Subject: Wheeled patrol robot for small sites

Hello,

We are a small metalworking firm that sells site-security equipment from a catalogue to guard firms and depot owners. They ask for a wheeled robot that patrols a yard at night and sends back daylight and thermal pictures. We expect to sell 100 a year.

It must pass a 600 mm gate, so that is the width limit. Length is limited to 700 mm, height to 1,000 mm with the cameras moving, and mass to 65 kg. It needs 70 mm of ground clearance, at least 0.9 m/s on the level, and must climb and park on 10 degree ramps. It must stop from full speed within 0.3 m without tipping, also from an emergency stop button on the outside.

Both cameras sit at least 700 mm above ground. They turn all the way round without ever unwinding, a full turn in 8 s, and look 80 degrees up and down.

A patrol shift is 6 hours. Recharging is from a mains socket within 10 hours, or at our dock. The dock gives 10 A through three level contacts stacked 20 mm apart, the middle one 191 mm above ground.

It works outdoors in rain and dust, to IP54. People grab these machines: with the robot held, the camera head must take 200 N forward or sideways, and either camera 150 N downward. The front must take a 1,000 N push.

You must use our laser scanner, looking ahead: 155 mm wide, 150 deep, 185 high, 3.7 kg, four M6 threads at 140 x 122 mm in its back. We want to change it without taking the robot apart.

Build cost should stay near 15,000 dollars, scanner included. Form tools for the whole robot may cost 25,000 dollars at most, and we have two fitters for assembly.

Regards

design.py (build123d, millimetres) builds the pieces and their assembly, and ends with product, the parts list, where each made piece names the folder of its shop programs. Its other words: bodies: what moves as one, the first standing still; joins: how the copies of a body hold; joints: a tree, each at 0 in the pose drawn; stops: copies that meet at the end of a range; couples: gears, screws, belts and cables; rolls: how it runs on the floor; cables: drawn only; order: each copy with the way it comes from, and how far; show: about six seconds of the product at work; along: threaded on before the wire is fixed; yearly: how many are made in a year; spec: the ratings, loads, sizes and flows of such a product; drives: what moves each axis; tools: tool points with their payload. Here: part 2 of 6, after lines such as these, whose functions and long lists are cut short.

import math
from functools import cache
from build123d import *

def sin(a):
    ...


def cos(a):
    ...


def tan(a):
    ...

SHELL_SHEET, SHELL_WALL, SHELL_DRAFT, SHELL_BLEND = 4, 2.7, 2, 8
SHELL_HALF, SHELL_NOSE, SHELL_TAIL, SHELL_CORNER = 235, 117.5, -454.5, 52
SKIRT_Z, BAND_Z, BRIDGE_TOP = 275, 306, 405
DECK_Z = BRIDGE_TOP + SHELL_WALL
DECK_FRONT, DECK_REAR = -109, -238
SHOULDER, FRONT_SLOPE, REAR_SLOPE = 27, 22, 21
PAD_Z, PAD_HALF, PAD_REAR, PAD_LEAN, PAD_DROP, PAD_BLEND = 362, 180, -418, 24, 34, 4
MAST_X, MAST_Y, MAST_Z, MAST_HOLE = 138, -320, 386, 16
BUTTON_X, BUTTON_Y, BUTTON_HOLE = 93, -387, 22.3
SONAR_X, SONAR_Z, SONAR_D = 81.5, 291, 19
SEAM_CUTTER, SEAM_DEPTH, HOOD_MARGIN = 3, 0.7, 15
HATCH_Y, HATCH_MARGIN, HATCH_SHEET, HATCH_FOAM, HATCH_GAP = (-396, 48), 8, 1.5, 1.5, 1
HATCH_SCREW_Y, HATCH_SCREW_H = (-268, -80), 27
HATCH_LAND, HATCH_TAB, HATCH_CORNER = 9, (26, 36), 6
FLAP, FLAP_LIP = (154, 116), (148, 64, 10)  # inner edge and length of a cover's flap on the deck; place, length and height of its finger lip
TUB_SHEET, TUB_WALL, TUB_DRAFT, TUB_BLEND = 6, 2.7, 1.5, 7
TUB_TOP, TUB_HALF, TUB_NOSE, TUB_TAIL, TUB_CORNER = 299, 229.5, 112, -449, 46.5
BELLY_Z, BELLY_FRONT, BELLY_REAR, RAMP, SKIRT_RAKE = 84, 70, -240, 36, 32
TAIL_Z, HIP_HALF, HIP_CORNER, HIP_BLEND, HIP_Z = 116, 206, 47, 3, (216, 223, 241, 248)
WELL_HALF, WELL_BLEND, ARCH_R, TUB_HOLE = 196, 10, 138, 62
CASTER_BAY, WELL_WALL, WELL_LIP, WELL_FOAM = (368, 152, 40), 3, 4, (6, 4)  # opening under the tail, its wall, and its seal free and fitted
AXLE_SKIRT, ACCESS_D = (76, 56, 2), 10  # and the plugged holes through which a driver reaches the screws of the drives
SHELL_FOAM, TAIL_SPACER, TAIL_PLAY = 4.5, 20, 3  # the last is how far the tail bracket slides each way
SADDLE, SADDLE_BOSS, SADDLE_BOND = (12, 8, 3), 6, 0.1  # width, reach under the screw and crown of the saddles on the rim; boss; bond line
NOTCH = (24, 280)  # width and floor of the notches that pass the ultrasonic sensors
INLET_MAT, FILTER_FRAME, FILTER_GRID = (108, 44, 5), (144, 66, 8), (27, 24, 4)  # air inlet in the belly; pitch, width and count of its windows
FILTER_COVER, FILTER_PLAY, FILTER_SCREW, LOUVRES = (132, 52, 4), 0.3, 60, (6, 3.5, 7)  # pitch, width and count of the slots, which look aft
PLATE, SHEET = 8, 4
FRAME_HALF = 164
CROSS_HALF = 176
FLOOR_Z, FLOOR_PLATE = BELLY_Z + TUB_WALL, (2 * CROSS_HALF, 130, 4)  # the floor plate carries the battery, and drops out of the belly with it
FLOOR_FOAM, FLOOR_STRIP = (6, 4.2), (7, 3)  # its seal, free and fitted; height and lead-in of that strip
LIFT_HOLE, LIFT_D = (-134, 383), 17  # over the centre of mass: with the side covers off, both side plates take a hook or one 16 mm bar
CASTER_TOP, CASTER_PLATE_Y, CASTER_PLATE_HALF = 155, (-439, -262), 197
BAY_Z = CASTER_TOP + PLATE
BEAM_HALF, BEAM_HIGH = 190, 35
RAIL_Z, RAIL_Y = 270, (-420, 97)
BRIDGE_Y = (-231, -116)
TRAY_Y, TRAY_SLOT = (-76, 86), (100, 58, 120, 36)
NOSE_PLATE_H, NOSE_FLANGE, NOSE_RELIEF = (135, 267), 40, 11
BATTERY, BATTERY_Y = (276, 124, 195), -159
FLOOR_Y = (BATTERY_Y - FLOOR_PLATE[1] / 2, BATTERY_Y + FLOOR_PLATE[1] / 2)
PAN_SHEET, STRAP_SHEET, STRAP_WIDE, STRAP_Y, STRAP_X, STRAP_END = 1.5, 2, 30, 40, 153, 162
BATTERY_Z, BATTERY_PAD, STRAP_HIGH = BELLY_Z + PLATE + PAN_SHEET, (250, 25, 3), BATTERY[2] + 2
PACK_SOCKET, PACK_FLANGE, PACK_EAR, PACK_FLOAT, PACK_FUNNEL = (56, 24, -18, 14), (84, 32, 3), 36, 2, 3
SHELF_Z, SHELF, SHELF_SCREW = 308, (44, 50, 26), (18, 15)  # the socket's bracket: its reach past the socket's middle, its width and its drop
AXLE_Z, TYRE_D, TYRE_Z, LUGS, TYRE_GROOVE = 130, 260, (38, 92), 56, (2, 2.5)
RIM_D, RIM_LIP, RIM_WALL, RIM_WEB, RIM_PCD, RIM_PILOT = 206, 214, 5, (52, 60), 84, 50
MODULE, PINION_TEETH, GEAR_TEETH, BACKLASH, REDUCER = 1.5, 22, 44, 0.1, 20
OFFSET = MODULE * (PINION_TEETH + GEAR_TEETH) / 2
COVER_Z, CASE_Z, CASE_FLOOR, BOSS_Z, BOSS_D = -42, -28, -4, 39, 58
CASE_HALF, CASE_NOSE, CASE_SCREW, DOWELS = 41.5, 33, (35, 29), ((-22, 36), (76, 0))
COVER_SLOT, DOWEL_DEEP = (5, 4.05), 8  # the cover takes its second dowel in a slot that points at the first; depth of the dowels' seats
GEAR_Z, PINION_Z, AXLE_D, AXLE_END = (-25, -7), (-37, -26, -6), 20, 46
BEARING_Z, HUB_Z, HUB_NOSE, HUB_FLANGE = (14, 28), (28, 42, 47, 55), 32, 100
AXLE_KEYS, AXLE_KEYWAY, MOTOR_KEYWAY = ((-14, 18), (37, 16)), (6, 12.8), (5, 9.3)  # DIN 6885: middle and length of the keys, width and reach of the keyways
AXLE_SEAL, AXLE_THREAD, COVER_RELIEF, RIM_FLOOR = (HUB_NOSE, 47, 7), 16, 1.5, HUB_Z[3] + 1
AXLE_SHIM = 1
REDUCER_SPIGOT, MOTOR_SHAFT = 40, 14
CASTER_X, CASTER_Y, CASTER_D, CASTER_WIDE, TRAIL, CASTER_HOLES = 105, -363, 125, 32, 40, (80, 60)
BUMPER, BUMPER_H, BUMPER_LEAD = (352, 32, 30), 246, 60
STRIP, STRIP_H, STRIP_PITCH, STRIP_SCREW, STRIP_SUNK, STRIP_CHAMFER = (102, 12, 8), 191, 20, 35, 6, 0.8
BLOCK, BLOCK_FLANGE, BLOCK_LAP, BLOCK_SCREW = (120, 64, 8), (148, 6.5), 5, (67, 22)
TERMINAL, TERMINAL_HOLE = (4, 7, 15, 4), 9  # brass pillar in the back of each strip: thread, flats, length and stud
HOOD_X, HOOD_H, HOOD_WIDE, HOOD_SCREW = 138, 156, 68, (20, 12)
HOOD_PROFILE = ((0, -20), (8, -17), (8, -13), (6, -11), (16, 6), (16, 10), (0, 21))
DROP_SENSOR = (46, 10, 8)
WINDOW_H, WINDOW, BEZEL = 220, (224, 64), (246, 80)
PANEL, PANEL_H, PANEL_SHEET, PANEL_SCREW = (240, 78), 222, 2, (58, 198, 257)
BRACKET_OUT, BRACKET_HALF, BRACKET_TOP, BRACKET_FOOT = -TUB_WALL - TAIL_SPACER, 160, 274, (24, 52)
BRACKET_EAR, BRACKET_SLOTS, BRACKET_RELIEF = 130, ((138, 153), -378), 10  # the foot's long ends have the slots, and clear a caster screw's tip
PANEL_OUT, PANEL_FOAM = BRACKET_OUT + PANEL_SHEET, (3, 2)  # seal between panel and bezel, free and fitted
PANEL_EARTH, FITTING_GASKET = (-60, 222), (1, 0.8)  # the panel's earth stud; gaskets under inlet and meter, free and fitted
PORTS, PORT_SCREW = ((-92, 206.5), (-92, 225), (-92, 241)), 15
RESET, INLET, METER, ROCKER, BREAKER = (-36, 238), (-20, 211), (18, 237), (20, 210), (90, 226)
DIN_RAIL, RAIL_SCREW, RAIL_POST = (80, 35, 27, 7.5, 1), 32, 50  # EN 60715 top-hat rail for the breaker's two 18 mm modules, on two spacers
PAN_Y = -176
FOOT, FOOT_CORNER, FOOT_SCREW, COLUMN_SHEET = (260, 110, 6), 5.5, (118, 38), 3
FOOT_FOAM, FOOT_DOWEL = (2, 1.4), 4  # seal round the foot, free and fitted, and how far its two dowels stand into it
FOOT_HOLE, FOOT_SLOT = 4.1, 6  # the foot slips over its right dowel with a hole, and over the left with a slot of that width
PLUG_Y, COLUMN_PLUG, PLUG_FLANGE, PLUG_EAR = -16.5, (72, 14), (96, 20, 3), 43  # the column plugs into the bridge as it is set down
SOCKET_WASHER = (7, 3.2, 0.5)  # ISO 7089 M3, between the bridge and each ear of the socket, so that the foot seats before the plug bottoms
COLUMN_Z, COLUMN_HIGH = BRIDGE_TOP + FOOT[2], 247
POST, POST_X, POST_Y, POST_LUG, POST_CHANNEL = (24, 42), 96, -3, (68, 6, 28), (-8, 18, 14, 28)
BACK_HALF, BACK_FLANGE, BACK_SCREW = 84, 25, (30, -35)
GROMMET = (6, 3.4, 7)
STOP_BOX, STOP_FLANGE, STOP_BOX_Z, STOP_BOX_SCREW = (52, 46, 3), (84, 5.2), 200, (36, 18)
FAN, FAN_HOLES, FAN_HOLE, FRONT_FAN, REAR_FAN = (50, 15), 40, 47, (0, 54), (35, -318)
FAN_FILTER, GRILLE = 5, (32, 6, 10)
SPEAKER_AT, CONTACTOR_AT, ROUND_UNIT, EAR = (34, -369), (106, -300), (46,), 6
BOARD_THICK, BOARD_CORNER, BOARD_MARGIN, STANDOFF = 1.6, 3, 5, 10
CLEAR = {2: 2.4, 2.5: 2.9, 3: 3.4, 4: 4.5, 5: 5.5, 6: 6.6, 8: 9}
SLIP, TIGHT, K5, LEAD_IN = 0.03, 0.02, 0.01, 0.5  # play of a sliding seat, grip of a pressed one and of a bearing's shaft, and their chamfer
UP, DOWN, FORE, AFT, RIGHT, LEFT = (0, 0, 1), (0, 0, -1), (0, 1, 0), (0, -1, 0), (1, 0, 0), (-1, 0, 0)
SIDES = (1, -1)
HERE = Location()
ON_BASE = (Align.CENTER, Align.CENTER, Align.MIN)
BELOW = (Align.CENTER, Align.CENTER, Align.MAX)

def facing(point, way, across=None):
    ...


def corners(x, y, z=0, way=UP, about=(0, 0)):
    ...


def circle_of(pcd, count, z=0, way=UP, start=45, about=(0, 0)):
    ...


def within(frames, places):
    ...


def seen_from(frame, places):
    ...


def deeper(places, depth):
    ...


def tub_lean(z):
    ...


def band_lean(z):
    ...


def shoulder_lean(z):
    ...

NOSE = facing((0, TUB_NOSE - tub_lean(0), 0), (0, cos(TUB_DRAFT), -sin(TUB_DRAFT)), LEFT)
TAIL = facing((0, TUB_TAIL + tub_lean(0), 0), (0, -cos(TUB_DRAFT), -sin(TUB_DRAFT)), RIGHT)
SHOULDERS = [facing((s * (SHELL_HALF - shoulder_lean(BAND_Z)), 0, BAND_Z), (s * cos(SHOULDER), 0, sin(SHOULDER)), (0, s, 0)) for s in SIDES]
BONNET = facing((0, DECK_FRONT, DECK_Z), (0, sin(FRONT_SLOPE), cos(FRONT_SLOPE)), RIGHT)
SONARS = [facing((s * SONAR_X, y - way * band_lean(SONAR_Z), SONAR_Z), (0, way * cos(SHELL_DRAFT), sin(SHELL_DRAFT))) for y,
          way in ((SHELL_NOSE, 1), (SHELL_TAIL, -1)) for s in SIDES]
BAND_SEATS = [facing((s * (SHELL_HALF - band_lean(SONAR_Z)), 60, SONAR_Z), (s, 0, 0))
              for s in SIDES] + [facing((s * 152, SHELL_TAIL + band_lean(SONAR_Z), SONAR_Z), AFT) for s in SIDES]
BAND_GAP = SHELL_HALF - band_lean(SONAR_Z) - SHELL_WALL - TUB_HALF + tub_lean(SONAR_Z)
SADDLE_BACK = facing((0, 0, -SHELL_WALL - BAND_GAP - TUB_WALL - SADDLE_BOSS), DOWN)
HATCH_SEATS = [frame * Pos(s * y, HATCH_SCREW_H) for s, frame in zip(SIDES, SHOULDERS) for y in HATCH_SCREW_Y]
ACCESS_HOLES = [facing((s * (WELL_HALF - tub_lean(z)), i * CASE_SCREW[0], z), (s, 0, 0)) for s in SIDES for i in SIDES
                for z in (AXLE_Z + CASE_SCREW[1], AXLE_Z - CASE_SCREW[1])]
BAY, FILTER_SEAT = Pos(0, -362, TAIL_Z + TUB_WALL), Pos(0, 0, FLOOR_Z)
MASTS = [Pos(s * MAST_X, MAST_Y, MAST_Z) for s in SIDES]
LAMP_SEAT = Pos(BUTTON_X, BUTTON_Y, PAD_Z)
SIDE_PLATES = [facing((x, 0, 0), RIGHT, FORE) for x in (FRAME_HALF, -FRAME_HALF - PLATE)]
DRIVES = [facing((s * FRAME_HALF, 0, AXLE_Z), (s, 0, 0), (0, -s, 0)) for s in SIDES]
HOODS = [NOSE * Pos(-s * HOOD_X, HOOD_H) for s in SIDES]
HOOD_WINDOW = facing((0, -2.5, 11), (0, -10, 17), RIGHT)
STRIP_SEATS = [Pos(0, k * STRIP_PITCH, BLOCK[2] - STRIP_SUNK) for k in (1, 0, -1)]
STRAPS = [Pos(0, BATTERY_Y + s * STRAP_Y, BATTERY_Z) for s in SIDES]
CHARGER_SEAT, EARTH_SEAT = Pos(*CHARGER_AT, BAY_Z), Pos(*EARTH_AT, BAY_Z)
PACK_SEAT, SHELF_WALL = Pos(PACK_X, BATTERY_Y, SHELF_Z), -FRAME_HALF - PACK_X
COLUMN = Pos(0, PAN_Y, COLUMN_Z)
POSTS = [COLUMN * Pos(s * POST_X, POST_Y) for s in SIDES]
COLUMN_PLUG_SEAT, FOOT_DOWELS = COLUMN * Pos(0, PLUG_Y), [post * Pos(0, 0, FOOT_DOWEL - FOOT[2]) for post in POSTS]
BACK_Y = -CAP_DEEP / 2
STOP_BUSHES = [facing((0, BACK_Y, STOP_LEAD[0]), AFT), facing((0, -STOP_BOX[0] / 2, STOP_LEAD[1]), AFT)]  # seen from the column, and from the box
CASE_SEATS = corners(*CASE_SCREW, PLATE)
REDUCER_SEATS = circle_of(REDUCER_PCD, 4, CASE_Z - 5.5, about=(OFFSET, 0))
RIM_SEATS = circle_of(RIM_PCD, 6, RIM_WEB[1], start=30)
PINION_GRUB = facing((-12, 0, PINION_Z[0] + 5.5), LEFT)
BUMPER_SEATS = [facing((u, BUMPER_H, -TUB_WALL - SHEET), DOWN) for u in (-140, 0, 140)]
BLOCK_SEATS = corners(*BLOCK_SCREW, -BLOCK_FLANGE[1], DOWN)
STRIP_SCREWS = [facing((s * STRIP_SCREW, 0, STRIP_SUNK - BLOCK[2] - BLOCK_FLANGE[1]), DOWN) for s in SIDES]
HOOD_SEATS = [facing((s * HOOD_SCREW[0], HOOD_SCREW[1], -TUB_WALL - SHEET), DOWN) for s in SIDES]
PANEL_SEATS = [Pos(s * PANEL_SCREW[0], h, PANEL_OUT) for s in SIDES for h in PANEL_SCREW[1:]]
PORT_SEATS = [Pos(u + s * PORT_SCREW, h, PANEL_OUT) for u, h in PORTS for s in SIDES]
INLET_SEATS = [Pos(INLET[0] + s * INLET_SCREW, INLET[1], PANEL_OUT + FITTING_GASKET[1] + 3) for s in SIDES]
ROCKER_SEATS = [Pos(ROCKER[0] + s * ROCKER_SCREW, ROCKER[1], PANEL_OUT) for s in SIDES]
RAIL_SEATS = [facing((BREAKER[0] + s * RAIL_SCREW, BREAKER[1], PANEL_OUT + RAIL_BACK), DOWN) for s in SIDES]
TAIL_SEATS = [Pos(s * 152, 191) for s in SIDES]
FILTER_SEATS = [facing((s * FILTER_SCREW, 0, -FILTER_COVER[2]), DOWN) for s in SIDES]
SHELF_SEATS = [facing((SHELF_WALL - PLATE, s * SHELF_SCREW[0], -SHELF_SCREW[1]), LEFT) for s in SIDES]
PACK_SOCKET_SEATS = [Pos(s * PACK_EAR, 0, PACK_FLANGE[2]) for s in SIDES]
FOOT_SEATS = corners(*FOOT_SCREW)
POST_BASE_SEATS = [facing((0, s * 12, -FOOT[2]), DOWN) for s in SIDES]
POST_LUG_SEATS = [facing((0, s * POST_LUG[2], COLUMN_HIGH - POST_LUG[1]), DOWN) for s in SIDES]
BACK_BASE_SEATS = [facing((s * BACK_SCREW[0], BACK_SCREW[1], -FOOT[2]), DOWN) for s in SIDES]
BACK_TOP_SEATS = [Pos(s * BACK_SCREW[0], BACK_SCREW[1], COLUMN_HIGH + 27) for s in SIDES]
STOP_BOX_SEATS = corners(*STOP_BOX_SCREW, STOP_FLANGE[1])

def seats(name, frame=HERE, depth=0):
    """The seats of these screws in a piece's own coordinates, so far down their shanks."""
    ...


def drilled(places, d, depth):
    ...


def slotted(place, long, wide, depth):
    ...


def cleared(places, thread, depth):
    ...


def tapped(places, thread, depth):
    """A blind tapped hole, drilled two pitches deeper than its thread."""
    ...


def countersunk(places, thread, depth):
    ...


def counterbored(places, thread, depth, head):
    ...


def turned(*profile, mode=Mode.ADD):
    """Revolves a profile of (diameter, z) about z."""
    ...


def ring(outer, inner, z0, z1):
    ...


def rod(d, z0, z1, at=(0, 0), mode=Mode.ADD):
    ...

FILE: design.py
def slab(wide, long, z0, z1, corner=0, at=(0, 0), mode=Mode.ADD):
    with BuildSketch(Plane.XY.offset(z0)) as plan:
        with Locations(at):
            RectangleRounded(wide, long, corner) if corner else Rectangle(wide, long)
    extrude(plan.sketch, z1 - z0, mode=mode)


def prism(plane, points, start, end, corner=0, mode=Mode.ADD):
    with BuildSketch(plane.offset(start)) as outline:
        Polygon(*points, align=None)
        if corner:
            fillet(outline.vertices(), corner)
    extrude(outline.sketch, end - start, dir=plane.z_dir, mode=mode)


def folded(plane, points, thick, radius, start, end):
    """A bent strip: its middle line runs through the points."""
    with BuildSketch(plane.offset(start)) as section:
        with BuildLine():
            FilletPolyline(*points, radius=radius + thick / 2)
        trace(line_width=thick)
    extrude(section.sketch, end - start, dir=plane.z_dir)


def keyway(wide, to, z0, z1):
    slab(to, wide, z0, z1, at=(to / 2, 0), mode=Mode.SUBTRACT)


def key_seat(place, long, wide, mode=Mode.SUBTRACT):
    with BuildSketch(Plane(place)) as slot:
        SlotOverall(long, wide)
    extrude(slot.sketch, wide, mode=mode)


def inset(points, t):
    """An anticlockwise polygon with every side moved in by t."""
    moved = []
    for a, b, c in zip(points[-1:] + points, points, points[1:] + points[:1]):
        u, v = ((Vector(q) - Vector(p)).normalized() for p, q in ((a, b), (b, c)))
        m, n = Vector(-u.Y, u.X), Vector(-v.Y, v.X)
        point = Vector(b) + (m + n) * t / (1 + m.dot(n))
        moved.append((point.X, point.Y))
    return moved


def creases(part, low=-1000, high=1000):
    """The sharp edges of a body between two heights."""
    meeting = {}
    for face in part.faces():
        for edge in face.edges():
            meeting.setdefault(edge, []).append(face)
    return [e for e, f in meeting.items() if len(f) == 2 and low < e.center().Z < high and f[0].normal_at(e @ 0.5).get_angle(f[1].normal_at(e @ 0.5)) > 8]


def level(z, half, y0, y1, corner):
    with BuildSketch(Plane.XY.offset(z)) as plan:
        with Locations((0, (y0 + y1) / 2)):
            RectangleRounded(2 * half, y1 - y0, corner)
    return plan.sketch.face()


def teeth_of(module, teeth, backlash, z=0, turn=0, shift=0, outside=1000):
    """The section of an involute gear of 20 degrees, with a tooth on +x; shift moves its cutter outward."""
    pitch_r = module * teeth / 2
    base, tip, root = pitch_r * cos(20), min(pitch_r + module + shift, outside / 2), pitch_r - 1.25 * module + shift

    def half(r):
        roll = math.acos(min(base / r, 1))
        return math.degrees((math.pi / 2 + (2 * shift * tan(20) - backlash) / module) / teeth + tan(20) - math.radians(20) - math.tan(roll) + roll)

    foot, *rest = [root + part * (tip - root) for part in (0.13, 0.4, 0.7, 1)]
    flank = [(root, half(foot) + math.degrees(0.2 * module / root)), *[(r, half(r)) for r in (foot, *rest)]]
    edges = []
    for k in range(teeth):
        middle = turn + 360 * k / teeth
        rise, fall, following = ([(r * cos(m + s * a), r * sin(m + s * a), z) for r, a in flank] for m,
                                 s in ((middle, -1), (middle, 1), (middle + 360 / teeth, -1)))
        edges += [Edge.make_spline(rise), Edge.make_line(rise[-1], fall[-1]), Edge.make_spline(fall[::-1]), Edge.make_line(fall[0], following[0])]
    return Face(Wire(edges))


def groove(line, d):
    """A round groove whose centre follows the line."""
    with BuildSketch(Plane(line @ 0, z_dir=line % 0)) as cutter:
        Circle(d / 2)
    sweep(cutter.sketch, line, mode=Mode.SUBTRACT)


# ---------------------------------------------------------------- covers
@cache
def shell_form(t, foot):
    """The shell's body, t under its skin, down to the height foot."""
    def course(z, lean):
        return level(z, SHELL_HALF - lean, SHELL_TAIL + lean, SHELL_NOSE - lean, SHELL_CORNER - lean)

    knee, crown = BAND_Z - t * tan((SHOULDER + SHELL_DRAFT) / 2), DECK_Z + 10
    low, high = band_lean(foot) + t, band_lean(knee) + t
    roof = [(-500, 200), (160, 200), (160, DECK_Z - (160 - DECK_FRONT) * tan(FRONT_SLOPE)), (DECK_FRONT, DECK_Z), (DECK_REAR, DECK_Z),
            (-500, DECK_Z - (500 + DECK_REAR) * tan(REAR_SLOPE))]
    with BuildPart() as pad:
        spreads = ((PAD_Z - PAD_DROP, PAD_DROP * tan(PAD_LEAN) - t / cos(PAD_LEAN)), (PAD_Z - t, t * tan(PAD_LEAN) - t / cos(PAD_LEAN)))
        loft([level(z, PAD_HALF + more, PAD_REAR - more, MAST_Y - 20 + more, 20 + more) for z, more in spreads], ruled=True)
        fillet(pad.faces().sort_by(Axis.Z)[-1].edges(), 6 - t)
    with BuildPart() as boss:
        with Locations((0, 0, -24)):
            Cone(15 + 24 * tan(30) - t / cos(30), 15 + t * tan(30) - t / cos(30), 24 - t, align=ON_BASE)
        fillet(boss.faces().sort_by(Axis.Z)[-1].edges(), 5 - t)
    with BuildPart() as form:
        extrude(course(foot, low), knee - foot, taper=SHELL_DRAFT)
        extrude(course(knee, high), PAD_Z - knee, taper=SHOULDER)
        prism(Plane.XZ, [(s * (SHELL_HALF - high - (z - knee) * tan(SHOULDER)), z) for s, z in ((-1, PAD_Z), (1, PAD_Z), (1, crown), (-1, crown))],
              -SHELL_NOSE + SHELL_CORNER, -SHELL_TAIL - SHELL_CORNER)
        prism(Plane.YZ, inset(roof, t), -300, 300, mode=Mode.INTERSECT)
        fillet(creases(form.part, low=foot + 1), SHELL_BLEND - t)
        add(pad.part)
        with Locations(*MASTS):
            add(boss.part)
        fillet(creases(form.part, low=foot + 1), PAD_BLEND + t)
    return form.part


def bonnet_seam():
    """The centre line of the groove round the bonnet."""
    def half(run):
        return SHELL_HALF - shoulder_lean(DECK_Z - run * sin(FRONT_SLOPE)) - HOOD_MARGIN

    with BuildLine() as line:
        FilletPolyline(*[(s * half(run), run) for s, run in ((-1, -8), (-1, 212), (1, 212), (1, -8))], radius=32)
    return BONNET * Pos(0, 0, SEAM_CUTTER / 2 - SEAM_DEPTH) * line.wire()


def hatch_outline(foot):
    """A side cover as (y, height up the shoulder), from the height foot."""
    def rise(y):
        fall = max((y - DECK_FRONT) * tan(FRONT_SLOPE), (DECK_REAR - y) * tan(REAR_SLOPE), 0)
        return (DECK_Z - fall - BAND_Z) / cos(SHOULDER) - HATCH_MARGIN

    rear, front = HATCH_Y
    return [(rear, foot), (front, foot), *[(y, rise(y)) for y in (front, DECK_FRONT, DECK_REAR, rear)]]


def hatch_opening():
    """The opening under a side cover, with a tab for each screw."""
    first, *rest = inset(hatch_outline(1), HATCH_LAND)
    wide, high = HATCH_TAB
    return [first, *[(y + s * wide / 2, h) for y in HATCH_SCREW_Y for s, h in ((-1, first[1]), (-1, high), (1, high), (1, first[1]))], *rest]


def side_opening():
    """That opening as (y, z), seen from the side."""
    return [(y, BAND_Z + h * cos(SHOULDER)) for y, h in hatch_opening()]


@cache
def make_shell():
    seam = bonnet_seam()
    with BuildPart() as shell:
        add(shell_form(0, SKIRT_Z))
        groove(seam, SEAM_CUTTER)
        add(shell_form(SHELL_WALL, SKIRT_Z - 10), mode=Mode.SUBTRACT)
        gap = FOOT_FOAM[1]
        slab(FOOT[0] + 2 * gap, FOOT[1] + 2 * gap, BRIDGE_TOP - 2, DECK_Z + 2, FOOT_CORNER + gap, (0, PAN_Y), Mode.SUBTRACT)
        for start in (CROSS_HALF, -SHELL_HALF):
            prism(Plane.YZ, side_opening(), start, start + SHELL_HALF - CROSS_HALF, HATCH_CORNER, Mode.SUBTRACT)
        drilled(deeper(MASTS, -1), MAST_HOLE, 6)
        drilled(deeper([LAMP_SEAT], -1), BUTTON_HOLE, 6)
        drilled(deeper(SONARS, -1), SONAR_D, 6)
        cleared(seats("Deck screw", depth=HATCH_SHEET), 4, SHELL_WALL)
        drilled(deeper(HATCH_SEATS, -1), 4, 5)
        countersunk(seats("Band screw"), 3, SHELL_WALL)
    return shell.part


@cache
def make_right_side_cover():
    out, deck, (edge, long), (lip_x, lip_long, lip_high) = HATCH_GAP + HATCH_SHEET / 2, DECK_Z + HATCH_SHEET / 2, FLAP, FLAP_LIP
    x, _, z = (SHOULDERS[0] * Pos(0, -out * tan((SHOULDER - SHELL_DRAFT) / 2), out)).position
    line = [(x + (z - SKIRT_Z) * tan(SHELL_DRAFT), SKIRT_Z), (x, z), (x - (deck - z) * tan(SHOULDER), deck), (lip_x, deck), (lip_x, DECK_Z + lip_high)]
    with BuildPart() as outline:
        prism(Plane(SHOULDERS[0]), hatch_outline(-50), -30, 10, 4)
        slab(SHELL_HALF - edge, long, DECK_Z - 20, DECK_Z + HATCH_SHEET + 1, 4, ((SHELL_HALF + edge) / 2, PAN_Y))
        slab(2 * (edge - lip_x) + 2, lip_long, DECK_Z - 1, DECK_Z + lip_high + 1, at=(lip_x, PAN_Y))
    with BuildPart() as cover:
        folded(Plane.XZ, line, HATCH_SHEET, 2 * HATCH_SHEET, -SHELL_NOSE, -SHELL_TAIL)
        add(outline.part, mode=Mode.INTERSECT)
        cleared(seats("Side cover screw")[:2], 3, HATCH_SHEET)
        cleared(seats("Deck screw")[:2], 4, HATCH_SHEET)
    return cover.part


@cache
def make_left_side_cover():
    return mirror(make_right_side_cover(), Plane.YZ)


@cache
def make_side_cover_gasket():
    with BuildPart() as gasket:
        prism(Plane.XY, inset(hatch_outline(1), 1), 0, HATCH_FOAM, 3)
        prism(Plane.XY, hatch_opening(), 0, HATCH_FOAM, HATCH_CORNER, Mode.SUBTRACT)
        drilled([Pos(y, HATCH_SCREW_H, HATCH_FOAM) for y in HATCH_SCREW_Y], 7, HATCH_FOAM)
    return gasket.part


@cache
def tub_form(t, top):
    """The lower body, t under its skin, up to the height top."""
    def course(z, half, corner, front=TUB_NOSE):
        lean = tub_lean(z) + t
        return level(z, half - lean, TUB_TAIL + lean, front - lean, corner - lean)

    well_wall = Plane(facing((WELL_HALF - tub_lean(AXLE_Z) - t, 0, AXLE_Z), (cos(TUB_DRAFT), 0, -sin(TUB_DRAFT)), FORE))
    with BuildPart() as well:
        with BuildSketch(well_wall):
            with BuildLine():
                arch = CenterArc((0, 0), ARCH_R + t, 4, 172)
                Polyline(arch @ 1, arch @ 1 + (arch % 1) * 100, arch @ 0 - (arch % 0) * 100, arch @ 0)
            make_face()
        extrude(amount=60)
        fillet(well.faces().sort_by(Axis.X)[0].edges().sort_by(Axis.Z)[1:], WELL_BLEND + t)
    wells = [well.part, well.part.mirror(Plane.YZ)]
    keel = [(BELLY_REAR, BELLY_Z), (BELLY_FRONT, BELLY_Z), (150, BELLY_Z + (150 - BELLY_FRONT) * tan(RAMP)), (150, 325),
            (BELLY_REAR - (325 - BELLY_Z) * tan(SKIRT_RAKE), 325)]
    with BuildPart() as middle:
        extrude(course(60, TUB_HALF, TUB_CORNER), top - 60, taper=-TUB_DRAFT)
        prism(Plane.YZ, inset(keel, t), -300, 300, mode=Mode.INTERSECT)
        add(wells, mode=Mode.SUBTRACT)
        fillet(creases(middle.part, high=top - 1), TUB_BLEND - t)
    rows = [(TAIL_Z + t, HIP_HALF, HIP_CORNER), (HIP_Z[0] + t / 5, HIP_HALF, HIP_CORNER), (HIP_Z[1] + t * 0.45, HIP_HALF + 3, HIP_CORNER),
            (HIP_Z[2] + t * 0.45, TUB_HALF - 3, TUB_CORNER), (HIP_Z[3] + t / 5, TUB_HALF, TUB_CORNER), (top, TUB_HALF, TUB_CORNER)]
    with BuildPart() as form:
        loft([course(*row, front=-160) for row in rows], ruled=True)
        fillet(form.faces().sort_by(Axis.Z)[0].edges(), TUB_BLEND - t)
        add(middle.part)
        fillet(creases(form.part, high=TUB_TOP - 1), HIP_BLEND + t)
    return form.part


def tub_windows():
    """Each routed opening as its face, size and corner radius."""
    notches = [facing((s * SONAR_X, y, NOTCH[1] + 15), way, RIGHT) for y, way in ((TUB_NOSE, FORE), (TUB_TAIL, AFT)) for s in SIDES]
    return [
        (facing((0, TUB_NOSE - tub_lean(STRIP_H), (NOSE * Pos(0, STRIP_H)).position.Z), FORE, RIGHT), BLOCK[0] + 2, BLOCK[1] + 2, 7),
        (facing((0, TUB_TAIL + tub_lean(WINDOW_H), (TAIL * Pos(0, WINDOW_H)).position.Z), AFT, RIGHT), BEZEL[0] - 5, BEZEL[1] - 5, 6),
        (facing((0, BAY.position.Y, TAIL_Z), DOWN, RIGHT), *CASTER_BAY),
        (facing((0, BATTERY_Y, BELLY_Z), DOWN, RIGHT), *[size + k * FLOOR_FOAM[1] for size, k in zip(FLOOR_PLATE, (2, 2, 1))]),
        (facing((0, 0, BELLY_Z), DOWN, RIGHT), *[size + 2 * FILTER_PLAY for size in FILTER_COVER[:2]], 6),
        *[(place, NOTCH[0], 30, 8) for place in notches],
    ]


BUMPER_HOLE = NOSE * Pos(-BUMPER_LEAD, BUMPER_H)


@cache
def make_tub():
    with BuildPart() as tub:
        add(tub_form(0, TUB_TOP))
        add(tub_form(TUB_WALL, TUB_TOP + 10), mode=Mode.SUBTRACT)
        for place, wide, high, corner in tub_windows():
            with BuildSketch(Plane(place)):
                RectangleRounded(wide, high, corner)
            extrude(amount=7, both=True, mode=Mode.SUBTRACT)
        drilled(deeper(DRIVES, -BOSS_Z), TUB_HOLE, 25)
        drilled(deeper([BUMPER_HOLE, *HOODS], -2), 8, 7)
        drilled(deeper(ACCESS_HOLES, -1), ACCESS_D, 5)
        drilled(deeper(BAND_SEATS, SHELL_WALL + 1), CLEAR[3], 6)
        cleared(seats("Belly screw") + seats("Nose screw") + seats("Tail screw") + seats("Bumper screw", depth=SHEET), 4, TUB_WALL)
        cleared(seats("Hood screw", depth=SHEET), 3, TUB_WALL)
    return tub.part


WELL_MOUTH = (CASTER_BAY[0] - 2 * WELL_LIP, CASTER_BAY[1] - 2 * WELL_LIP, CASTER_BAY[2] - WELL_LIP)
WELL_HIGH = CASTER_TOP - WELL_FOAM[1] - TAIL_Z - TUB_WALL


def bay_slab(more, z0, z1, mode=Mode.ADD):
    wide, long, corner = CASTER_BAY
    slab(wide + 2 * more, long + 2 * more, z0, z1, corner + more, mode=mode)

@cache
def make_caster_well():
    rear = -CASTER_BAY[1] / 2
    with BuildPart() as well:
        bay_slab(WELL_WALL, 0, WELL_HIGH)
        bay_slab(0, 0, WELL_HIGH - WELL_WALL, Mode.SUBTRACT)
        bay_slab(-WELL_LIP, 0, WELL_HIGH, Mode.SUBTRACT)
        prism(Plane.YZ, [(rear + 2, 0), (rear + 2, 0.6), (rear - 1, 0.6), (rear - 4, 4), (rear - 4, 0)], -TUB_HALF, TUB_HALF, mode=Mode.SUBTRACT)
    return well.part


@cache
def make_band_saddle():
    """Hooks over the rim of the lower body: its outer leg fills the gap to the shell, and its inner leg is the boss of the insert."""
    (wide, low, crown), rim, back = SADDLE, TUB_TOP - SONAR_Z, SADDLE_BACK.position.Z
    inside, outside, roof = TUB_WALL + SADDLE_BOND, -SADDLE_BOND, rim + 2 * SADDLE_BOND

    def shell(h):
        return h, -SHELL_WALL - h * tan(SHELL_DRAFT)

    def wall(h, deep):
        return h, -SHELL_WALL - BAND_GAP - deep + h * tan(TUB_DRAFT)

    with BuildPart() as saddle:
        prism(Plane.YZ, [shell(-low), shell(rim + crown), (rim + crown, back), (-low, back),
                         wall(-low, inside), wall(roof, inside), wall(roof, outside), wall(-low, outside)], -wide / 2, wide / 2)
        cleared([HERE], 3, -back)
        drilled([SADDLE_BACK], 4, 4)
    return saddle.part


@cache
def make_filter_frame():
    (long, wide, deep), (pitch, window, count) = INLET_MAT, FILTER_GRID
    with BuildPart() as frame:
        slab(*FILTER_FRAME[:2], 0, FILTER_FRAME[2], 6)
        slab(long, wide, 0, deep, mode=Mode.SUBTRACT)
        with GridLocations(pitch, 0, count, 1):
            Box(window, wide - 4, FILTER_FRAME[2], align=ON_BASE, mode=Mode.SUBTRACT)
        drilled(deeper(FILTER_SEATS, FILTER_COVER[2]), 4, FILTER_FRAME[2])
    return frame.part


@cache
def make_filter_cover():
    (long, wide, thick), (pitch, gap, count) = FILTER_COVER, LOUVRES
    with BuildPart() as cover:
        slab(long, wide, -thick, 0, 6 - FILTER_PLAY)
        for k in range(count):
            y = (k - (count - 1) / 2) * pitch
            slot = [(y + (i * gap + j * thick) / 2, (j - 1) * thick / 2) for i, j in ((-1, -1), (1, -1), (1, 1), (-1, 1))]
            for s in SIDES:
                prism(Plane.YZ, slot, s * 2, s * (INLET_MAT[0] / 2 - 2), mode=Mode.SUBTRACT)
        countersunk(FILTER_SEATS, 3, thick)
    return cover.part


@cache
def make_axle_skirt():
    outer, inner, thick = AXLE_SKIRT
    with BuildPart() as skirt:
        ring(outer, inner, 0, thick)
    return skirt.part


@cache
def make_bezel():
    with BuildPart() as bezel:
        slab(*BEZEL, 0, 1, 8)
        slab(BEZEL[0] - 5.6, BEZEL[1] - 5.6, -5, 0, 6)
        slab(WINDOW[0] + 6, WINDOW[1] + 6, PANEL_OUT + PANEL_FOAM[1], -5, 6)
        with BuildSketch(Plane.XY.offset(1)):
            RectangleRounded(BEZEL[0] - 5, BEZEL[1] - 5, 7)
        with BuildSketch(Plane.XY.offset(-4)):
            RectangleRounded(*WINDOW, 3)
        loft(mode=Mode.SUBTRACT)
        slab(*WINDOW, PANEL_OUT, -4, 3, mode=Mode.SUBTRACT)
    return bezel.part


@cache
def make_sensor_hood():
    with BuildPart() as hood:
        prism(Plane.YZ, [(h, out) for out, h in HOOD_PROFILE], -HOOD_WIDE / 2, HOOD_WIDE / 2)
        prism(Plane.XZ, [(-HOOD_WIDE / 2, 0), (HOOD_WIDE / 2, 0), (HOOD_WIDE / 2 - 4, 20), (4 - HOOD_WIDE / 2, 20)], -30, 30, mode=Mode.INTERSECT)
        with Locations(HOOD_WINDOW):
            Box(DROP_SENSOR[0] + 0.2, DROP_SENSOR[1] + 0.2, DROP_SENSOR[2], align=BELOW, mode=Mode.SUBTRACT)
        rod(7, 0, 6, mode=Mode.SUBTRACT)
        drilled(deeper(HOOD_SEATS, TUB_WALL + SHEET), 2.3, 9)
    return hood.part


# ---------------------------------------------------------------- frame
@cache
def make_side_plate():
    frame, step, top, heel = SIDE_PLATES[0], BELLY_Z + PLATE, BRIDGE_TOP - PLATE, FLOOR_Y[1] + FLOOR_FOAM[0] + 1
    outline = [(RAIL_Y[0], BAY_Z), (CASTER_PLATE_Y[1] + 1, BAY_Z), (CASTER_PLATE_Y[1] + 1, 130), (FLOOR_Y[0] - 12, step), (heel, step),
               (heel, FLOOR_Z), (BELLY_FRONT - 4, FLOOR_Z), (RAIL_Y[1], 112), (RAIL_Y[1], RAIL_Z), (BRIDGE_Y[1] + 26, RAIL_Z), (BRIDGE_Y[1], top),
               (BRIDGE_Y[0], top), (BRIDGE_Y[0] - 26, RAIL_Z), (RAIL_Y[0], RAIL_Z)]
    with BuildPart() as plate:
        prism(Plane.XY, outline, 0, PLATE)
        slab(120, 150, 0, PLATE, 20, (BATTERY_Y - 6, 210), Mode.SUBTRACT)
        rod(BOSS_D + 0.3, 0, PLATE, (0, AXLE_Z), Mode.SUBTRACT)
        rod(LIFT_D, 0, PLATE, LIFT_HOLE, Mode.SUBTRACT)
        cleared(seats("Case screw", frame)[:4], 5, PLATE)
        cleared(seats("Pack bracket screw", SIDE_PLATES[1]), 4, PLATE)
        drilled(seats("Shell socket screw", frame, 2), 4, PLATE)
        drilled(seats("Board screw", SIDE_PLATES[1], BOARD_THICK + STANDOFF)[:4], 3, PLATE)
        drilled(seats("Nose plate screw", frame, SHEET)[:2], 5, PLATE)
        drilled([seat for seat in seats("Wall unit screw", frame, 2) if abs(seat.position.Z) < 1], 4, PLATE)
        tapped(seats("Floor screw", frame, PLATE)[:3] + seats("Caster plate screw", frame, PLATE)[:2] + seats("Bridge screw", frame, PLATE)[:2], 4,
               11)
        tapped(seats("Tray screw", frame, SHEET)[:2] + seats("Belly screw", frame, TUB_WALL)[:2], 4, 11)
    return plate.part


FLOOR_SEAT, CASTER_PLATE_SEAT, BRIDGE_SEAT, TRAY_SEAT = (Pos(0, 0, z) for z in (BELLY_Z, CASTER_TOP, BRIDGE_TOP - PLATE, RAIL_Z))
BEAM_SEAT = facing((0, CASTER_PLATE_Y[1] - PLATE / 2, CASTER_TOP), AFT, RIGHT)


@cache
def make_floor_plate():
    with BuildPart() as plate:
        slab(*FLOOR_PLATE[:2], 0, PLATE, FLOOR_PLATE[2], (0, BATTERY_Y))
        countersunk(seats("Floor screw", FLOOR_SEAT), 4, PLATE)
        drilled(seats("Strap screw", FLOOR_SEAT, STRAP_SHEET + PAN_SHEET), 5, PLATE)
    return plate.part


@cache
def make_caster_plate():
    frame = CASTER_PLATE_SEAT
    with BuildPart() as plate:
        with BuildSketch() as plan:
            with Locations((0, sum(CASTER_PLATE_Y) / 2)):
                Rectangle(2 * CASTER_PLATE_HALF, CASTER_PLATE_Y[1] - CASTER_PLATE_Y[0])
            fillet(plan.vertices().group_by(Axis.Y)[0], 40)
        extrude(amount=PLATE)
        drilled(circle_of(*GRILLE[:2], PLATE, start=30, about=REAR_FAN), GRILLE[2], PLATE)
        rod(38, 0, PLATE, SPEAKER_AT, Mode.SUBTRACT)
        cleared(seats("Caster plate screw", frame) + seats("Beam screw", frame), 4, PLATE)
        drilled(seats("Caster screw", frame, 4), 8, PLATE)
        drilled(seats("Tail bracket screw", frame, SHEET) + seats("Bay unit screw", frame, 2) + seen_from(frame, [EARTH_SEAT]), 4, PLATE)
        drilled(seats("Exhaust screw", frame, FAN[1] + FAN_FILTER), 3, PLATE)
    return plate.part


@cache
def make_caster_beam():
    with BuildPart() as beam:
        slab(2 * BEAM_HALF, BEAM_HIGH, 0, PLATE, 3, (0, -BEAM_HIGH / 2))
        tapped(seats("Beam screw", BEAM_SEAT, PLATE), 4, 11)
    return beam.part


@cache
def make_bridge():
    with BuildPart() as plate:
        slab(2 * CROSS_HALF, BRIDGE_Y[1] - BRIDGE_Y[0], 0, PLATE, 4, (0, sum(BRIDGE_Y) / 2))
        slab(COLUMN_PLUG[0] + 1, COLUMN_PLUG[1] + 1, 0, PLATE, 3, (0, PAN_Y + PLUG_Y), Mode.SUBTRACT)
        drilled(seats("Connector screw", BRIDGE_SEAT, PLUG_FLANGE[2] + SOCKET_WASHER[2])[2:], 3, PLATE)
        drilled(seen_from(BRIDGE_SEAT, deeper(FOOT_DOWELS, FOOT_DOWEL)), 4, PLATE)
        countersunk(seats("Bridge screw", BRIDGE_SEAT), 4, PLATE)
        drilled(seats("Foot screw", BRIDGE_SEAT, FOOT[2]), 5, PLATE)
        drilled(seats("Deck screw", BRIDGE_SEAT, HATCH_SHEET + SHELL_WALL), 4, PLATE)
    return plate.part


@cache
def make_tray():
    with BuildPart() as tray:
        slab(2 * CROSS_HALF, TRAY_Y[1] - TRAY_Y[0], 0, SHEET, 5, (0, sum(TRAY_Y) / 2))
        slab(*TRAY_SLOT[2:], 0, SHEET, 10, TRAY_SLOT[:2], Mode.SUBTRACT)
        rod(FAN_HOLE, 0, SHEET, FRONT_FAN, Mode.SUBTRACT)
        cleared(seats("Tray screw", TRAY_SEAT), 4, SHEET)
        drilled(seats("Tray unit screw", TRAY_SEAT, 2), 4, SHEET)
        drilled(seats("Fan screw", TRAY_SEAT, FAN[1]) + seats("Board screw", TRAY_SEAT, BOARD_THICK + STANDOFF)[4:], 3, SHEET)
    return tray.part


NOSE_PLATE_LINE = [(s * (FRAME_HALF + PLATE + SHEET / 2), out) for s,
                   out in ((-1, -NOSE_FLANGE), (-1, -TUB_WALL - SHEET / 2), (1, -TUB_WALL - SHEET / 2), (1, -NOSE_FLANGE))]


@cache
def make_nose_plate():
    (low, high), web = NOSE_PLATE_H, -TUB_WALL - SHEET / 2
    with BuildPart() as plate:
        folded(Plane.XZ, NOSE_PLATE_LINE, SHEET, SHEET, NOSE_RELIEF - high, -low)
        folded(Plane.YZ, [(low, web), (high - SHEET / 2, web), (high - SHEET / 2, -NOSE_FLANGE)], SHEET, SHEET, SHEET - FRAME_HALF,
               FRAME_HALF - SHEET)  # the top flange carries the bumper's push to the sides
        slab(BLOCK[0] + 0.6, BLOCK[1] + 0.6, -10, 0, 6, (0, STRIP_H), Mode.SUBTRACT)
        drilled(seen_from(NOSE, [BUMPER_HOLE, *HOODS]), GROMMET[0], 10)
        cleared(seats("Nose plate screw", NOSE), 5, SHEET)
        cleared(BUMPER_SEATS, 4, SHEET)
        cleared(seats("Hood screw", NOSE), 3, SHEET)
        drilled(seats("Nose screw", NOSE, TUB_WALL), 4, SHEET)
        drilled(seats("Block screw", NOSE, BLOCK_FLANGE[1]), 3, SHEET)
    return plate.part


def tail_bracket_line():
    """The middle line of the tail bracket as (height, out): down the tail, then forward on the caster plate."""
    out = BRACKET_OUT - SHEET / 2
    knee = (BAY_Z + SHEET / 2 + out * sin(TUB_DRAFT)) / cos(TUB_DRAFT)
    return [(BRACKET_TOP, out), (knee, out), (knee - BRACKET_FOOT[1] * sin(TUB_DRAFT), out - BRACKET_FOOT[1] * cos(TUB_DRAFT))]


@cache
def make_tail_bracket():
    with BuildPart() as bracket:
        folded(Plane.YZ, tail_bracket_line(), SHEET, SHEET, -BRACKET_HALF, BRACKET_HALF)
        with BuildSketch(Plane.XY.offset(BRACKET_OUT)):
            with Locations((0, PANEL_H + 1)):
                RectangleRounded(PANEL[0] - 10, PANEL[1] - 10, 3)
            with Locations(*[(seat.position.X, seat.position.Y + math.copysign(5, seat.position.Y - PANEL_H)) for seat in PANEL_SEATS]):
                RectangleRounded(12, 22, 3, mode=Mode.SUBTRACT)
            with Locations((BREAKER[0] - RAIL_SCREW, PANEL_H)):
                Rectangle(12, PANEL[1], mode=Mode.SUBTRACT)
        extrude(amount=-SHEET, mode=Mode.SUBTRACT)
        drilled(deeper(PANEL_SEATS, PANEL_SHEET), 3, SHEET)
        drilled(deeper(TAIL_SEATS, -BRACKET_OUT), 4, SHEET)
        drilled(deeper(RAIL_SEATS, DIN_RAIL[4] + RAIL_POST), 4, SHEET)
        short, long = BRACKET_FOOT
        with BuildSketch(Plane(TAIL.inverse() * Pos(0, 0, BAY_Z))) as foot:
            with Locations((0, (TAIL * Pos(0, *tail_bracket_line()[1])).position.Y + short + long / 2)):
                RectangleRounded(2 * BRACKET_EAR, long, 4)
            with Locations(*[tuple(seat.position)[:2] for seat in seats("Tail bracket screw")]):
                SlotCenterToCenter(2 * TAIL_PLAY, CLEAR[4], rotation=90)
            with Locations(*[(s * (CASTER_X + CASTER_HOLES[0] / 2), CASTER_Y - CASTER_HOLES[1] / 2) for s in SIDES]):
                SlotCenterToCenter(2 * TAIL_PLAY, BRACKET_RELIEF, rotation=90)
        extrude(foot.sketch, SHEET + 1, both=True, mode=Mode.SUBTRACT)
    return bracket.part


PORT_MOUTH, INLET_BODY, METER_BODY, ROCKER_BODY, BREAKER_NOSE, RESET_D = (15, 7), (27.2, 30.7), (56, 25), (13, 9), (36, 45), 12
INLET_DROP = 5.5  # the fuse drawer hangs under the socket, in the standard cut-out of 27.5 x 31


@cache
def make_rear_panel():
    with BuildPart() as panel:
        slab(*PANEL, BRACKET_OUT, PANEL_OUT, 3, (0, PANEL_H))
        for spot, size in [*[(port, PORT_MOUTH) for port in PORTS], ((INLET[0], INLET[1] - INLET_DROP), INLET_BODY), (METER, METER_BODY),
                           (ROCKER, ROCKER_BODY), (BREAKER, BREAKER_NOSE)]:
            slab(size[0] + 0.3, size[1] + 0.3, BRACKET_OUT, PANEL_OUT, 0.5, spot, Mode.SUBTRACT)
        rod(RESET_D + 0.2, BRACKET_OUT, PANEL_OUT, RESET, Mode.SUBTRACT)
        rod(4, BRACKET_OUT, PANEL_OUT, PANEL_EARTH, Mode.SUBTRACT)  # for the flush clinch stud
        cleared(PANEL_SEATS + PORT_SEATS + deeper(INLET_SEATS, 3 + FITTING_GASKET[1]), 3, PANEL_SHEET)
        cleared(ROCKER_SEATS, 2, PANEL_SHEET)
    return panel.part


BATTERY_PAN_LINE = [(s * (BATTERY[1] / 2 + 0.5 + PAN_SHEET / 2), z) for s, z in ((-1, 24), (-1, -PAN_SHEET / 2), (1, -PAN_SHEET / 2), (1, 24))]
STRAP_LEG = BATTERY[0] / 2 + 0.5 + STRAP_SHEET / 2
STRAP_LINE = [(-STRAP_END, STRAP_SHEET / 2), (-STRAP_LEG, STRAP_SHEET / 2), (-STRAP_LEG, STRAP_HIGH + STRAP_SHEET / 2),
              (STRAP_LEG, STRAP_HIGH + STRAP_SHEET / 2), (STRAP_LEG, STRAP_SHEET / 2), (STRAP_END, STRAP_SHEET / 2)]


@cache
def make_battery_pan():
    with BuildPart() as pan:
        folded(Plane.YZ, BATTERY_PAN_LINE, PAN_SHEET, PAN_SHEET, -STRAP_END, STRAP_END)
        cleared(corners(STRAP_X, STRAP_Y), 5, PAN_SHEET)
    return pan.part


@cache
def make_battery_strap():
    with BuildPart() as strap:
        folded(Plane.XZ, STRAP_LINE, STRAP_SHEET, STRAP_SHEET, -STRAP_WIDE / 2, STRAP_WIDE / 2)
        cleared(seats("Strap screw", STRAPS[0])[:2], 5, STRAP_SHEET)
    return strap.part


@cache
def make_pack_bracket():
    (reach, wide, drop), wall = SHELF, SHELF_WALL + SHEET / 2
    with BuildPart() as bracket:
        folded(Plane.XZ, [(reach, -SHEET / 2), (wall, -SHEET / 2), (wall, -drop)], SHEET, SHEET, -wide / 2, wide / 2)
        slab(*[size + 2 * PACK_FLOAT for size in PACK_SOCKET[:2]], -SHEET, 0, 2, mode=Mode.SUBTRACT)
        drilled(deeper(PACK_SOCKET_SEATS, PACK_FLANGE[2]) + deeper(SHELF_SEATS, PLATE), 4, SHEET)
    return bracket.part


@cache
def make_charging_block():
    with BuildPart() as block:
        slab(BLOCK_FLANGE[0], BLOCK[1] + 2 * BLOCK_LAP, -BLOCK_FLANGE[1], 0, 6)
        slab(BLOCK[0], BLOCK[1], 0, BLOCK[2], 6)
        with BuildSketch(*[Plane(seat) for seat in STRIP_SEATS]):
            SlotOverall(STRIP[0] + 0.2, STRIP[1] + 0.2)
        extrude(amount=STRIP_SUNK, mode=Mode.SUBTRACT)
        cleared(BLOCK_SEATS, 3, BLOCK_FLANGE[1])
        cleared(within(STRIP_SEATS, STRIP_SCREWS), 3, BLOCK[2])
        drilled(STRIP_SEATS, TERMINAL_HOLE, BLOCK[2] + BLOCK_FLANGE[1])
    return block.part


@cache
def make_charging_strip():
    with BuildPart() as strip:
        with BuildSketch():
            SlotOverall(*STRIP[:2])
        extrude(amount=STRIP[2])
        chamfer(strip.faces().sort_by(Axis.Z)[-1].edges(), STRIP_CHAMFER)
        tapped([facing((s * STRIP_SCREW, 0, 0), DOWN) for s in SIDES], 3, 5)
        tapped([facing((0, 0, 0), DOWN)], TERMINAL[0], TERMINAL[3] + 1.1)
    return strip.part


# ---------------------------------------------------------------- wheel drives
CASE_PLAN = [(-CASE_HALF, -CASE_HALF), (OFFSET, -CASE_HALF), (OFFSET + CASE_NOSE, -20), (OFFSET + CASE_NOSE, 20), (OFFSET, CASE_HALF),
             (-CASE_HALF, CASE_HALF)]


@cache
def make_gear_case():
    c = LEAD_IN
    with BuildPart() as case:
        prism(Plane.XY, CASE_PLAN, CASE_Z, 0, 8)
        turned((0, 0), (BOSS_D, 0), (BOSS_D, BOSS_Z - 1), (BOSS_D - 2, BOSS_Z), (0, BOSS_Z))
        rod(MODULE * (GEAR_TEETH + 2) + 3, CASE_Z, CASE_FLOOR, mode=Mode.SUBTRACT)
        rod(MODULE * (PINION_TEETH + 2) + 4, CASE_Z, CASE_FLOOR, (OFFSET, 0), Mode.SUBTRACT)
        # seats of the 6204 bearing and the 32 x 47 seal
        turned((0, CASE_FLOOR), (47 + 2 * c, CASE_FLOOR), (47, CASE_FLOOR + c), (47, BEARING_Z[1]), (41, BEARING_Z[1]), (41, BOSS_Z - 7),
               (47, BOSS_Z - 7), (47, BOSS_Z - c), (47 + 2 * c, BOSS_Z), (0, BOSS_Z), mode=Mode.SUBTRACT)
        cleared(deeper(CASE_SEATS, PLATE), 5, -CASE_Z)
        drilled([facing((*spot, CASE_Z), DOWN) for spot in DOWELS], 4, DOWEL_DEEP)
    return case.part


@cache
def make_gear_cover():
    c, floor = LEAD_IN, CASE_Z - 9 - AXLE_SHIM
    with BuildPart() as cover:
        prism(Plane.XY, CASE_PLAN, COVER_Z, CASE_Z, 8)
        turned((0, CASE_Z), (32 + 2 * c, CASE_Z), (32, CASE_Z - c), (32, floor), (27, floor), (27, floor - COVER_RELIEF), (0, floor - COVER_RELIEF),
               mode=Mode.SUBTRACT)  # seat of the 6002 bearing
        rod(REDUCER_SPIGOT, COVER_Z, CASE_Z, (OFFSET, 0), Mode.SUBTRACT)  # spigot of the 60 mm reducer
        counterbored(REDUCER_SEATS, 5, 8.5, 5.5)
        drilled(deeper(CASE_SEATS, PLATE - CASE_Z), 5, CASE_Z - COVER_Z)
        drilled([Pos(*DOWELS[0], CASE_Z)], 4, DOWEL_DEEP)
        slotted(facing((*DOWELS[1], CASE_Z), UP, Vector(DOWELS[0]) - Vector(DOWELS[1])), *COVER_SLOT, DOWEL_DEEP)
    return cover.part


def axle_key_seat(middle):
    return facing((AXLE_D / 2 - 3.5, 0, middle), RIGHT, UP)


@cache
def make_axle():
    c, start = LEAD_IN, CASE_Z - 9
    with BuildPart() as axle:
        turned((0, start), (15 - 2 * c, start), (15 + K5, start + c), (15 + K5, CASE_Z), (19, CASE_Z), (19, CASE_Z + 1), (25, CASE_Z + 1),
               (25, GEAR_Z[0]),
               (AXLE_D + K5, GEAR_Z[0]), (AXLE_D + K5, HUB_Z[0]), (AXLE_D - SLIP, HUB_Z[0] + 1), (AXLE_D - SLIP, AXLE_END - c),
               (AXLE_D - SLIP - 2 * c, AXLE_END), (0, AXLE_END))
        for middle, long in AXLE_KEYS:
            key_seat(axle_key_seat(middle), long, 6)
        tapped([Pos(0, 0, AXLE_END)], 8, AXLE_THREAD)
    return axle.part


def bore_profile(d, z0, z1, c=LEAD_IN):
    """A through bore with a lead-in at both ends."""
    return (0, z0), (d + 2 * c, z0), (d, z0 + c), (d, z1 - c), (d + 2 * c, z1), (0, z1)


@cache
def make_axle_gear():
    with BuildPart() as gear:
        extrude(teeth_of(MODULE, GEAR_TEETH, BACKLASH, GEAR_Z[0]), GEAR_Z[1] - GEAR_Z[0], dir=UP)
        rod(28, GEAR_Z[1], BEARING_Z[0])
        turned(*bore_profile(AXLE_D, GEAR_Z[0], BEARING_Z[0]), mode=Mode.SUBTRACT)
        keyway(*AXLE_KEYWAY, GEAR_Z[0], BEARING_Z[0])
    return gear.part


@cache
def make_pinion():
    with BuildPart() as pinion:
        extrude(teeth_of(MODULE, PINION_TEETH, BACKLASH, PINION_Z[1]), PINION_Z[2] - PINION_Z[1], dir=UP)
        rod(26, PINION_Z[0], PINION_Z[1])
        turned(*bore_profile(MOTOR_SHAFT, PINION_Z[0], PINION_Z[2]), mode=Mode.SUBTRACT)
        keyway(*MOTOR_KEYWAY, PINION_Z[0], PINION_Z[2])
        drilled(deeper([PINION_GRUB], -2), 4, 9)
    return pinion.part


@cache
def make_wheel_hub():
    c = LEAD_IN
    nose, flange, floor, end = HUB_Z
    with BuildPart() as hub:
        turned((0, nose), (HUB_NOSE - 3, nose), (HUB_NOSE, nose + 2.5), (HUB_NOSE, flange), (HUB_FLANGE - 2 * c, flange), (HUB_FLANGE, flange + c),
               (HUB_FLANGE, RIM_WEB[0]),
               (RIM_PILOT - SLIP, RIM_WEB[0]), (RIM_PILOT - SLIP, end - c), (RIM_PILOT - SLIP - 2 * c, end), (0, end))
        turned((0, nose), (AXLE_D + 2 * c, nose), (AXLE_D, nose + c), (AXLE_D, floor), (30, floor), (30, end), (0, end), mode=Mode.SUBTRACT)
        keyway(*AXLE_KEYWAY, nose, floor)
        drilled(deeper(RIM_SEATS, RIM_WEB[1] - RIM_WEB[0]), 6, RIM_WEB[0] - flange)
    return hub.part


@cache
def make_rim():
    inner, (back, front), bore = TYRE_Z[0] + 1, RIM_WEB, RIM_D - 2 * RIM_WALL
    with BuildPart() as rim:
        with BuildSketch(Plane.XZ) as half:
            Polygon(*[(d / 2, z) for d, z in (
                (0, RIM_FLOOR), (RIM_PILOT, RIM_FLOOR), (RIM_PILOT, back + LEAD_IN), (RIM_PILOT + 2 * LEAD_IN, back), (bore - 6, back), (bore, inner),
                (RIM_D - 2, inner), (RIM_D, inner + 2),
                (RIM_D, TYRE_Z[1] - 3), (RIM_LIP, TYRE_Z[1] - 3), (RIM_LIP, TYRE_Z[1] - 1), (RIM_LIP - 2, TYRE_Z[1]), (bore + 3, TYRE_Z[1]),
                (bore, TYRE_Z[1] - 2), (bore - 8, front), (0, front))], align=None)
            fillet([v for v in half.vertices() if abs(v.X - (bore - 8) / 2) < 0.1], 12)
        revolve(axis=Axis.Z)
        cleared(RIM_SEATS, 6, front - back)
    return rim.part


# ---------------------------------------------------------------- column
@cache
def make_column_foot():
    right, left = seen_from(COLUMN, POSTS)
    with BuildPart() as foot:
        slab(*FOOT[:2], -FOOT[2], 0, FOOT_CORNER)
        slab(COLUMN_PLUG[0] + 0.6, COLUMN_PLUG[1] + 0.6, -FOOT[2], 0, 3, (0, PLUG_Y), Mode.SUBTRACT)
        drilled(seats("Connector screw", COLUMN, PLUG_FLANGE[2])[:2], 3, FOOT[2])
        drilled([right], FOOT_HOLE, FOOT[2])
        slotted(left, FOOT_SLOT, FOOT_HOLE, FOOT[2])
        cleared(FOOT_SEATS, 5, FOOT[2])
        countersunk(seats("Upright screw", COLUMN), 6, FOOT[2])
        countersunk(BACK_BASE_SEATS, 3, FOOT[2])
        countersunk(seats("Apron post screw", COLUMN), 4, FOOT[2])
    return foot.part


def upright(side):
    long, thick, _ = POST_LUG
    y, wide, deep, start = POST_CHANNEL
    with BuildPart() as post:
        with BuildSketch(Plane.YZ) as outline:
            Rectangle(POST[1], COLUMN_HIGH, align=(Align.CENTER, Align.MIN))
            with Locations((0, COLUMN_HIGH - thick / 2)):
                Rectangle(long, thick)
            fillet([v for v in outline.vertices() if abs(v.X) == POST[1] / 2 and 0 < v.Y < COLUMN_HIGH], 3.2)
        extrude(amount=POST[0] / 2, both=True)
        with BuildSketch(Plane.YZ.offset(-side * POST[0] / 2)):  # cable channel
            with Locations((y, start + COLUMN_HIGH / 2)):
                SlotOverall(COLUMN_HIGH, wide, rotation=90)
        extrude(amount=side * deep, mode=Mode.SUBTRACT)
        tapped(deeper(POST_BASE_SEATS, FOOT[2]), 6, 16)
        cleared(POST_LUG_SEATS, 4, thick)
    return post.part


@cache
def make_right_upright():
    return upright(1)


@cache
def make_left_upright():
    return mirror(upright(1), Plane.YZ)


BACK_RELIEF = 2 * COLUMN_SHEET + 1


@cache
def make_back_plate():
    web, lip, side, top = BACK_Y + COLUMN_SHEET / 2, BACK_Y + BACK_FLANGE, BACK_HALF - COLUMN_SHEET / 2, COLUMN_HIGH - COLUMN_SHEET / 2
    with BuildPart() as plate:
        folded(Plane.XY, [(-side, lip), (-side, web), (side, web), (side, lip)], COLUMN_SHEET, COLUMN_SHEET, BACK_RELIEF, COLUMN_HIGH - BACK_RELIEF)
        folded(Plane.YZ, [(lip - 3, COLUMN_SHEET / 2), (web, COLUMN_SHEET / 2), (web, top), (lip - 3, top)], COLUMN_SHEET, COLUMN_SHEET,
               BACK_RELIEF - BACK_HALF, BACK_HALF - BACK_RELIEF)
        cleared(seats("Scanner screw", COLUMN), 6, COLUMN_SHEET)
        drilled(seats("Stop box screw", COLUMN, STOP_FLANGE[1]), 3, COLUMN_SHEET)
        drilled(STOP_BUSHES[:1], GROMMET[0], COLUMN_SHEET)
        drilled(deeper(BACK_BASE_SEATS, FOOT[2]) + deeper(BACK_TOP_SEATS, 27), 3, COLUMN_SHEET)
    return plate.part

@cache
def make_stop_box():
    (side, deep, wall), (wide, thick) = STOP_BOX, STOP_FLANGE
    with BuildPart() as box:  # its face is as thick as the shell, for the button's nut; the back plate closes it
        slab(wide, side, 0, thick, 6)
        slab(side, side, 0, deep, 6)
        slab(side - 2 * wall, side - 2 * wall, 0, deep - SHELL_WALL, 3, mode=Mode.SUBTRACT)
        drilled([Pos(0, 0, deep)], BUTTON_HOLE, 2 * SHELL_WALL)
        drilled(STOP_BUSHES[1:], GROMMET[0], 2 * wall)
        cleared(STOP_BOX_SEATS, 3, thick)
    return box.part
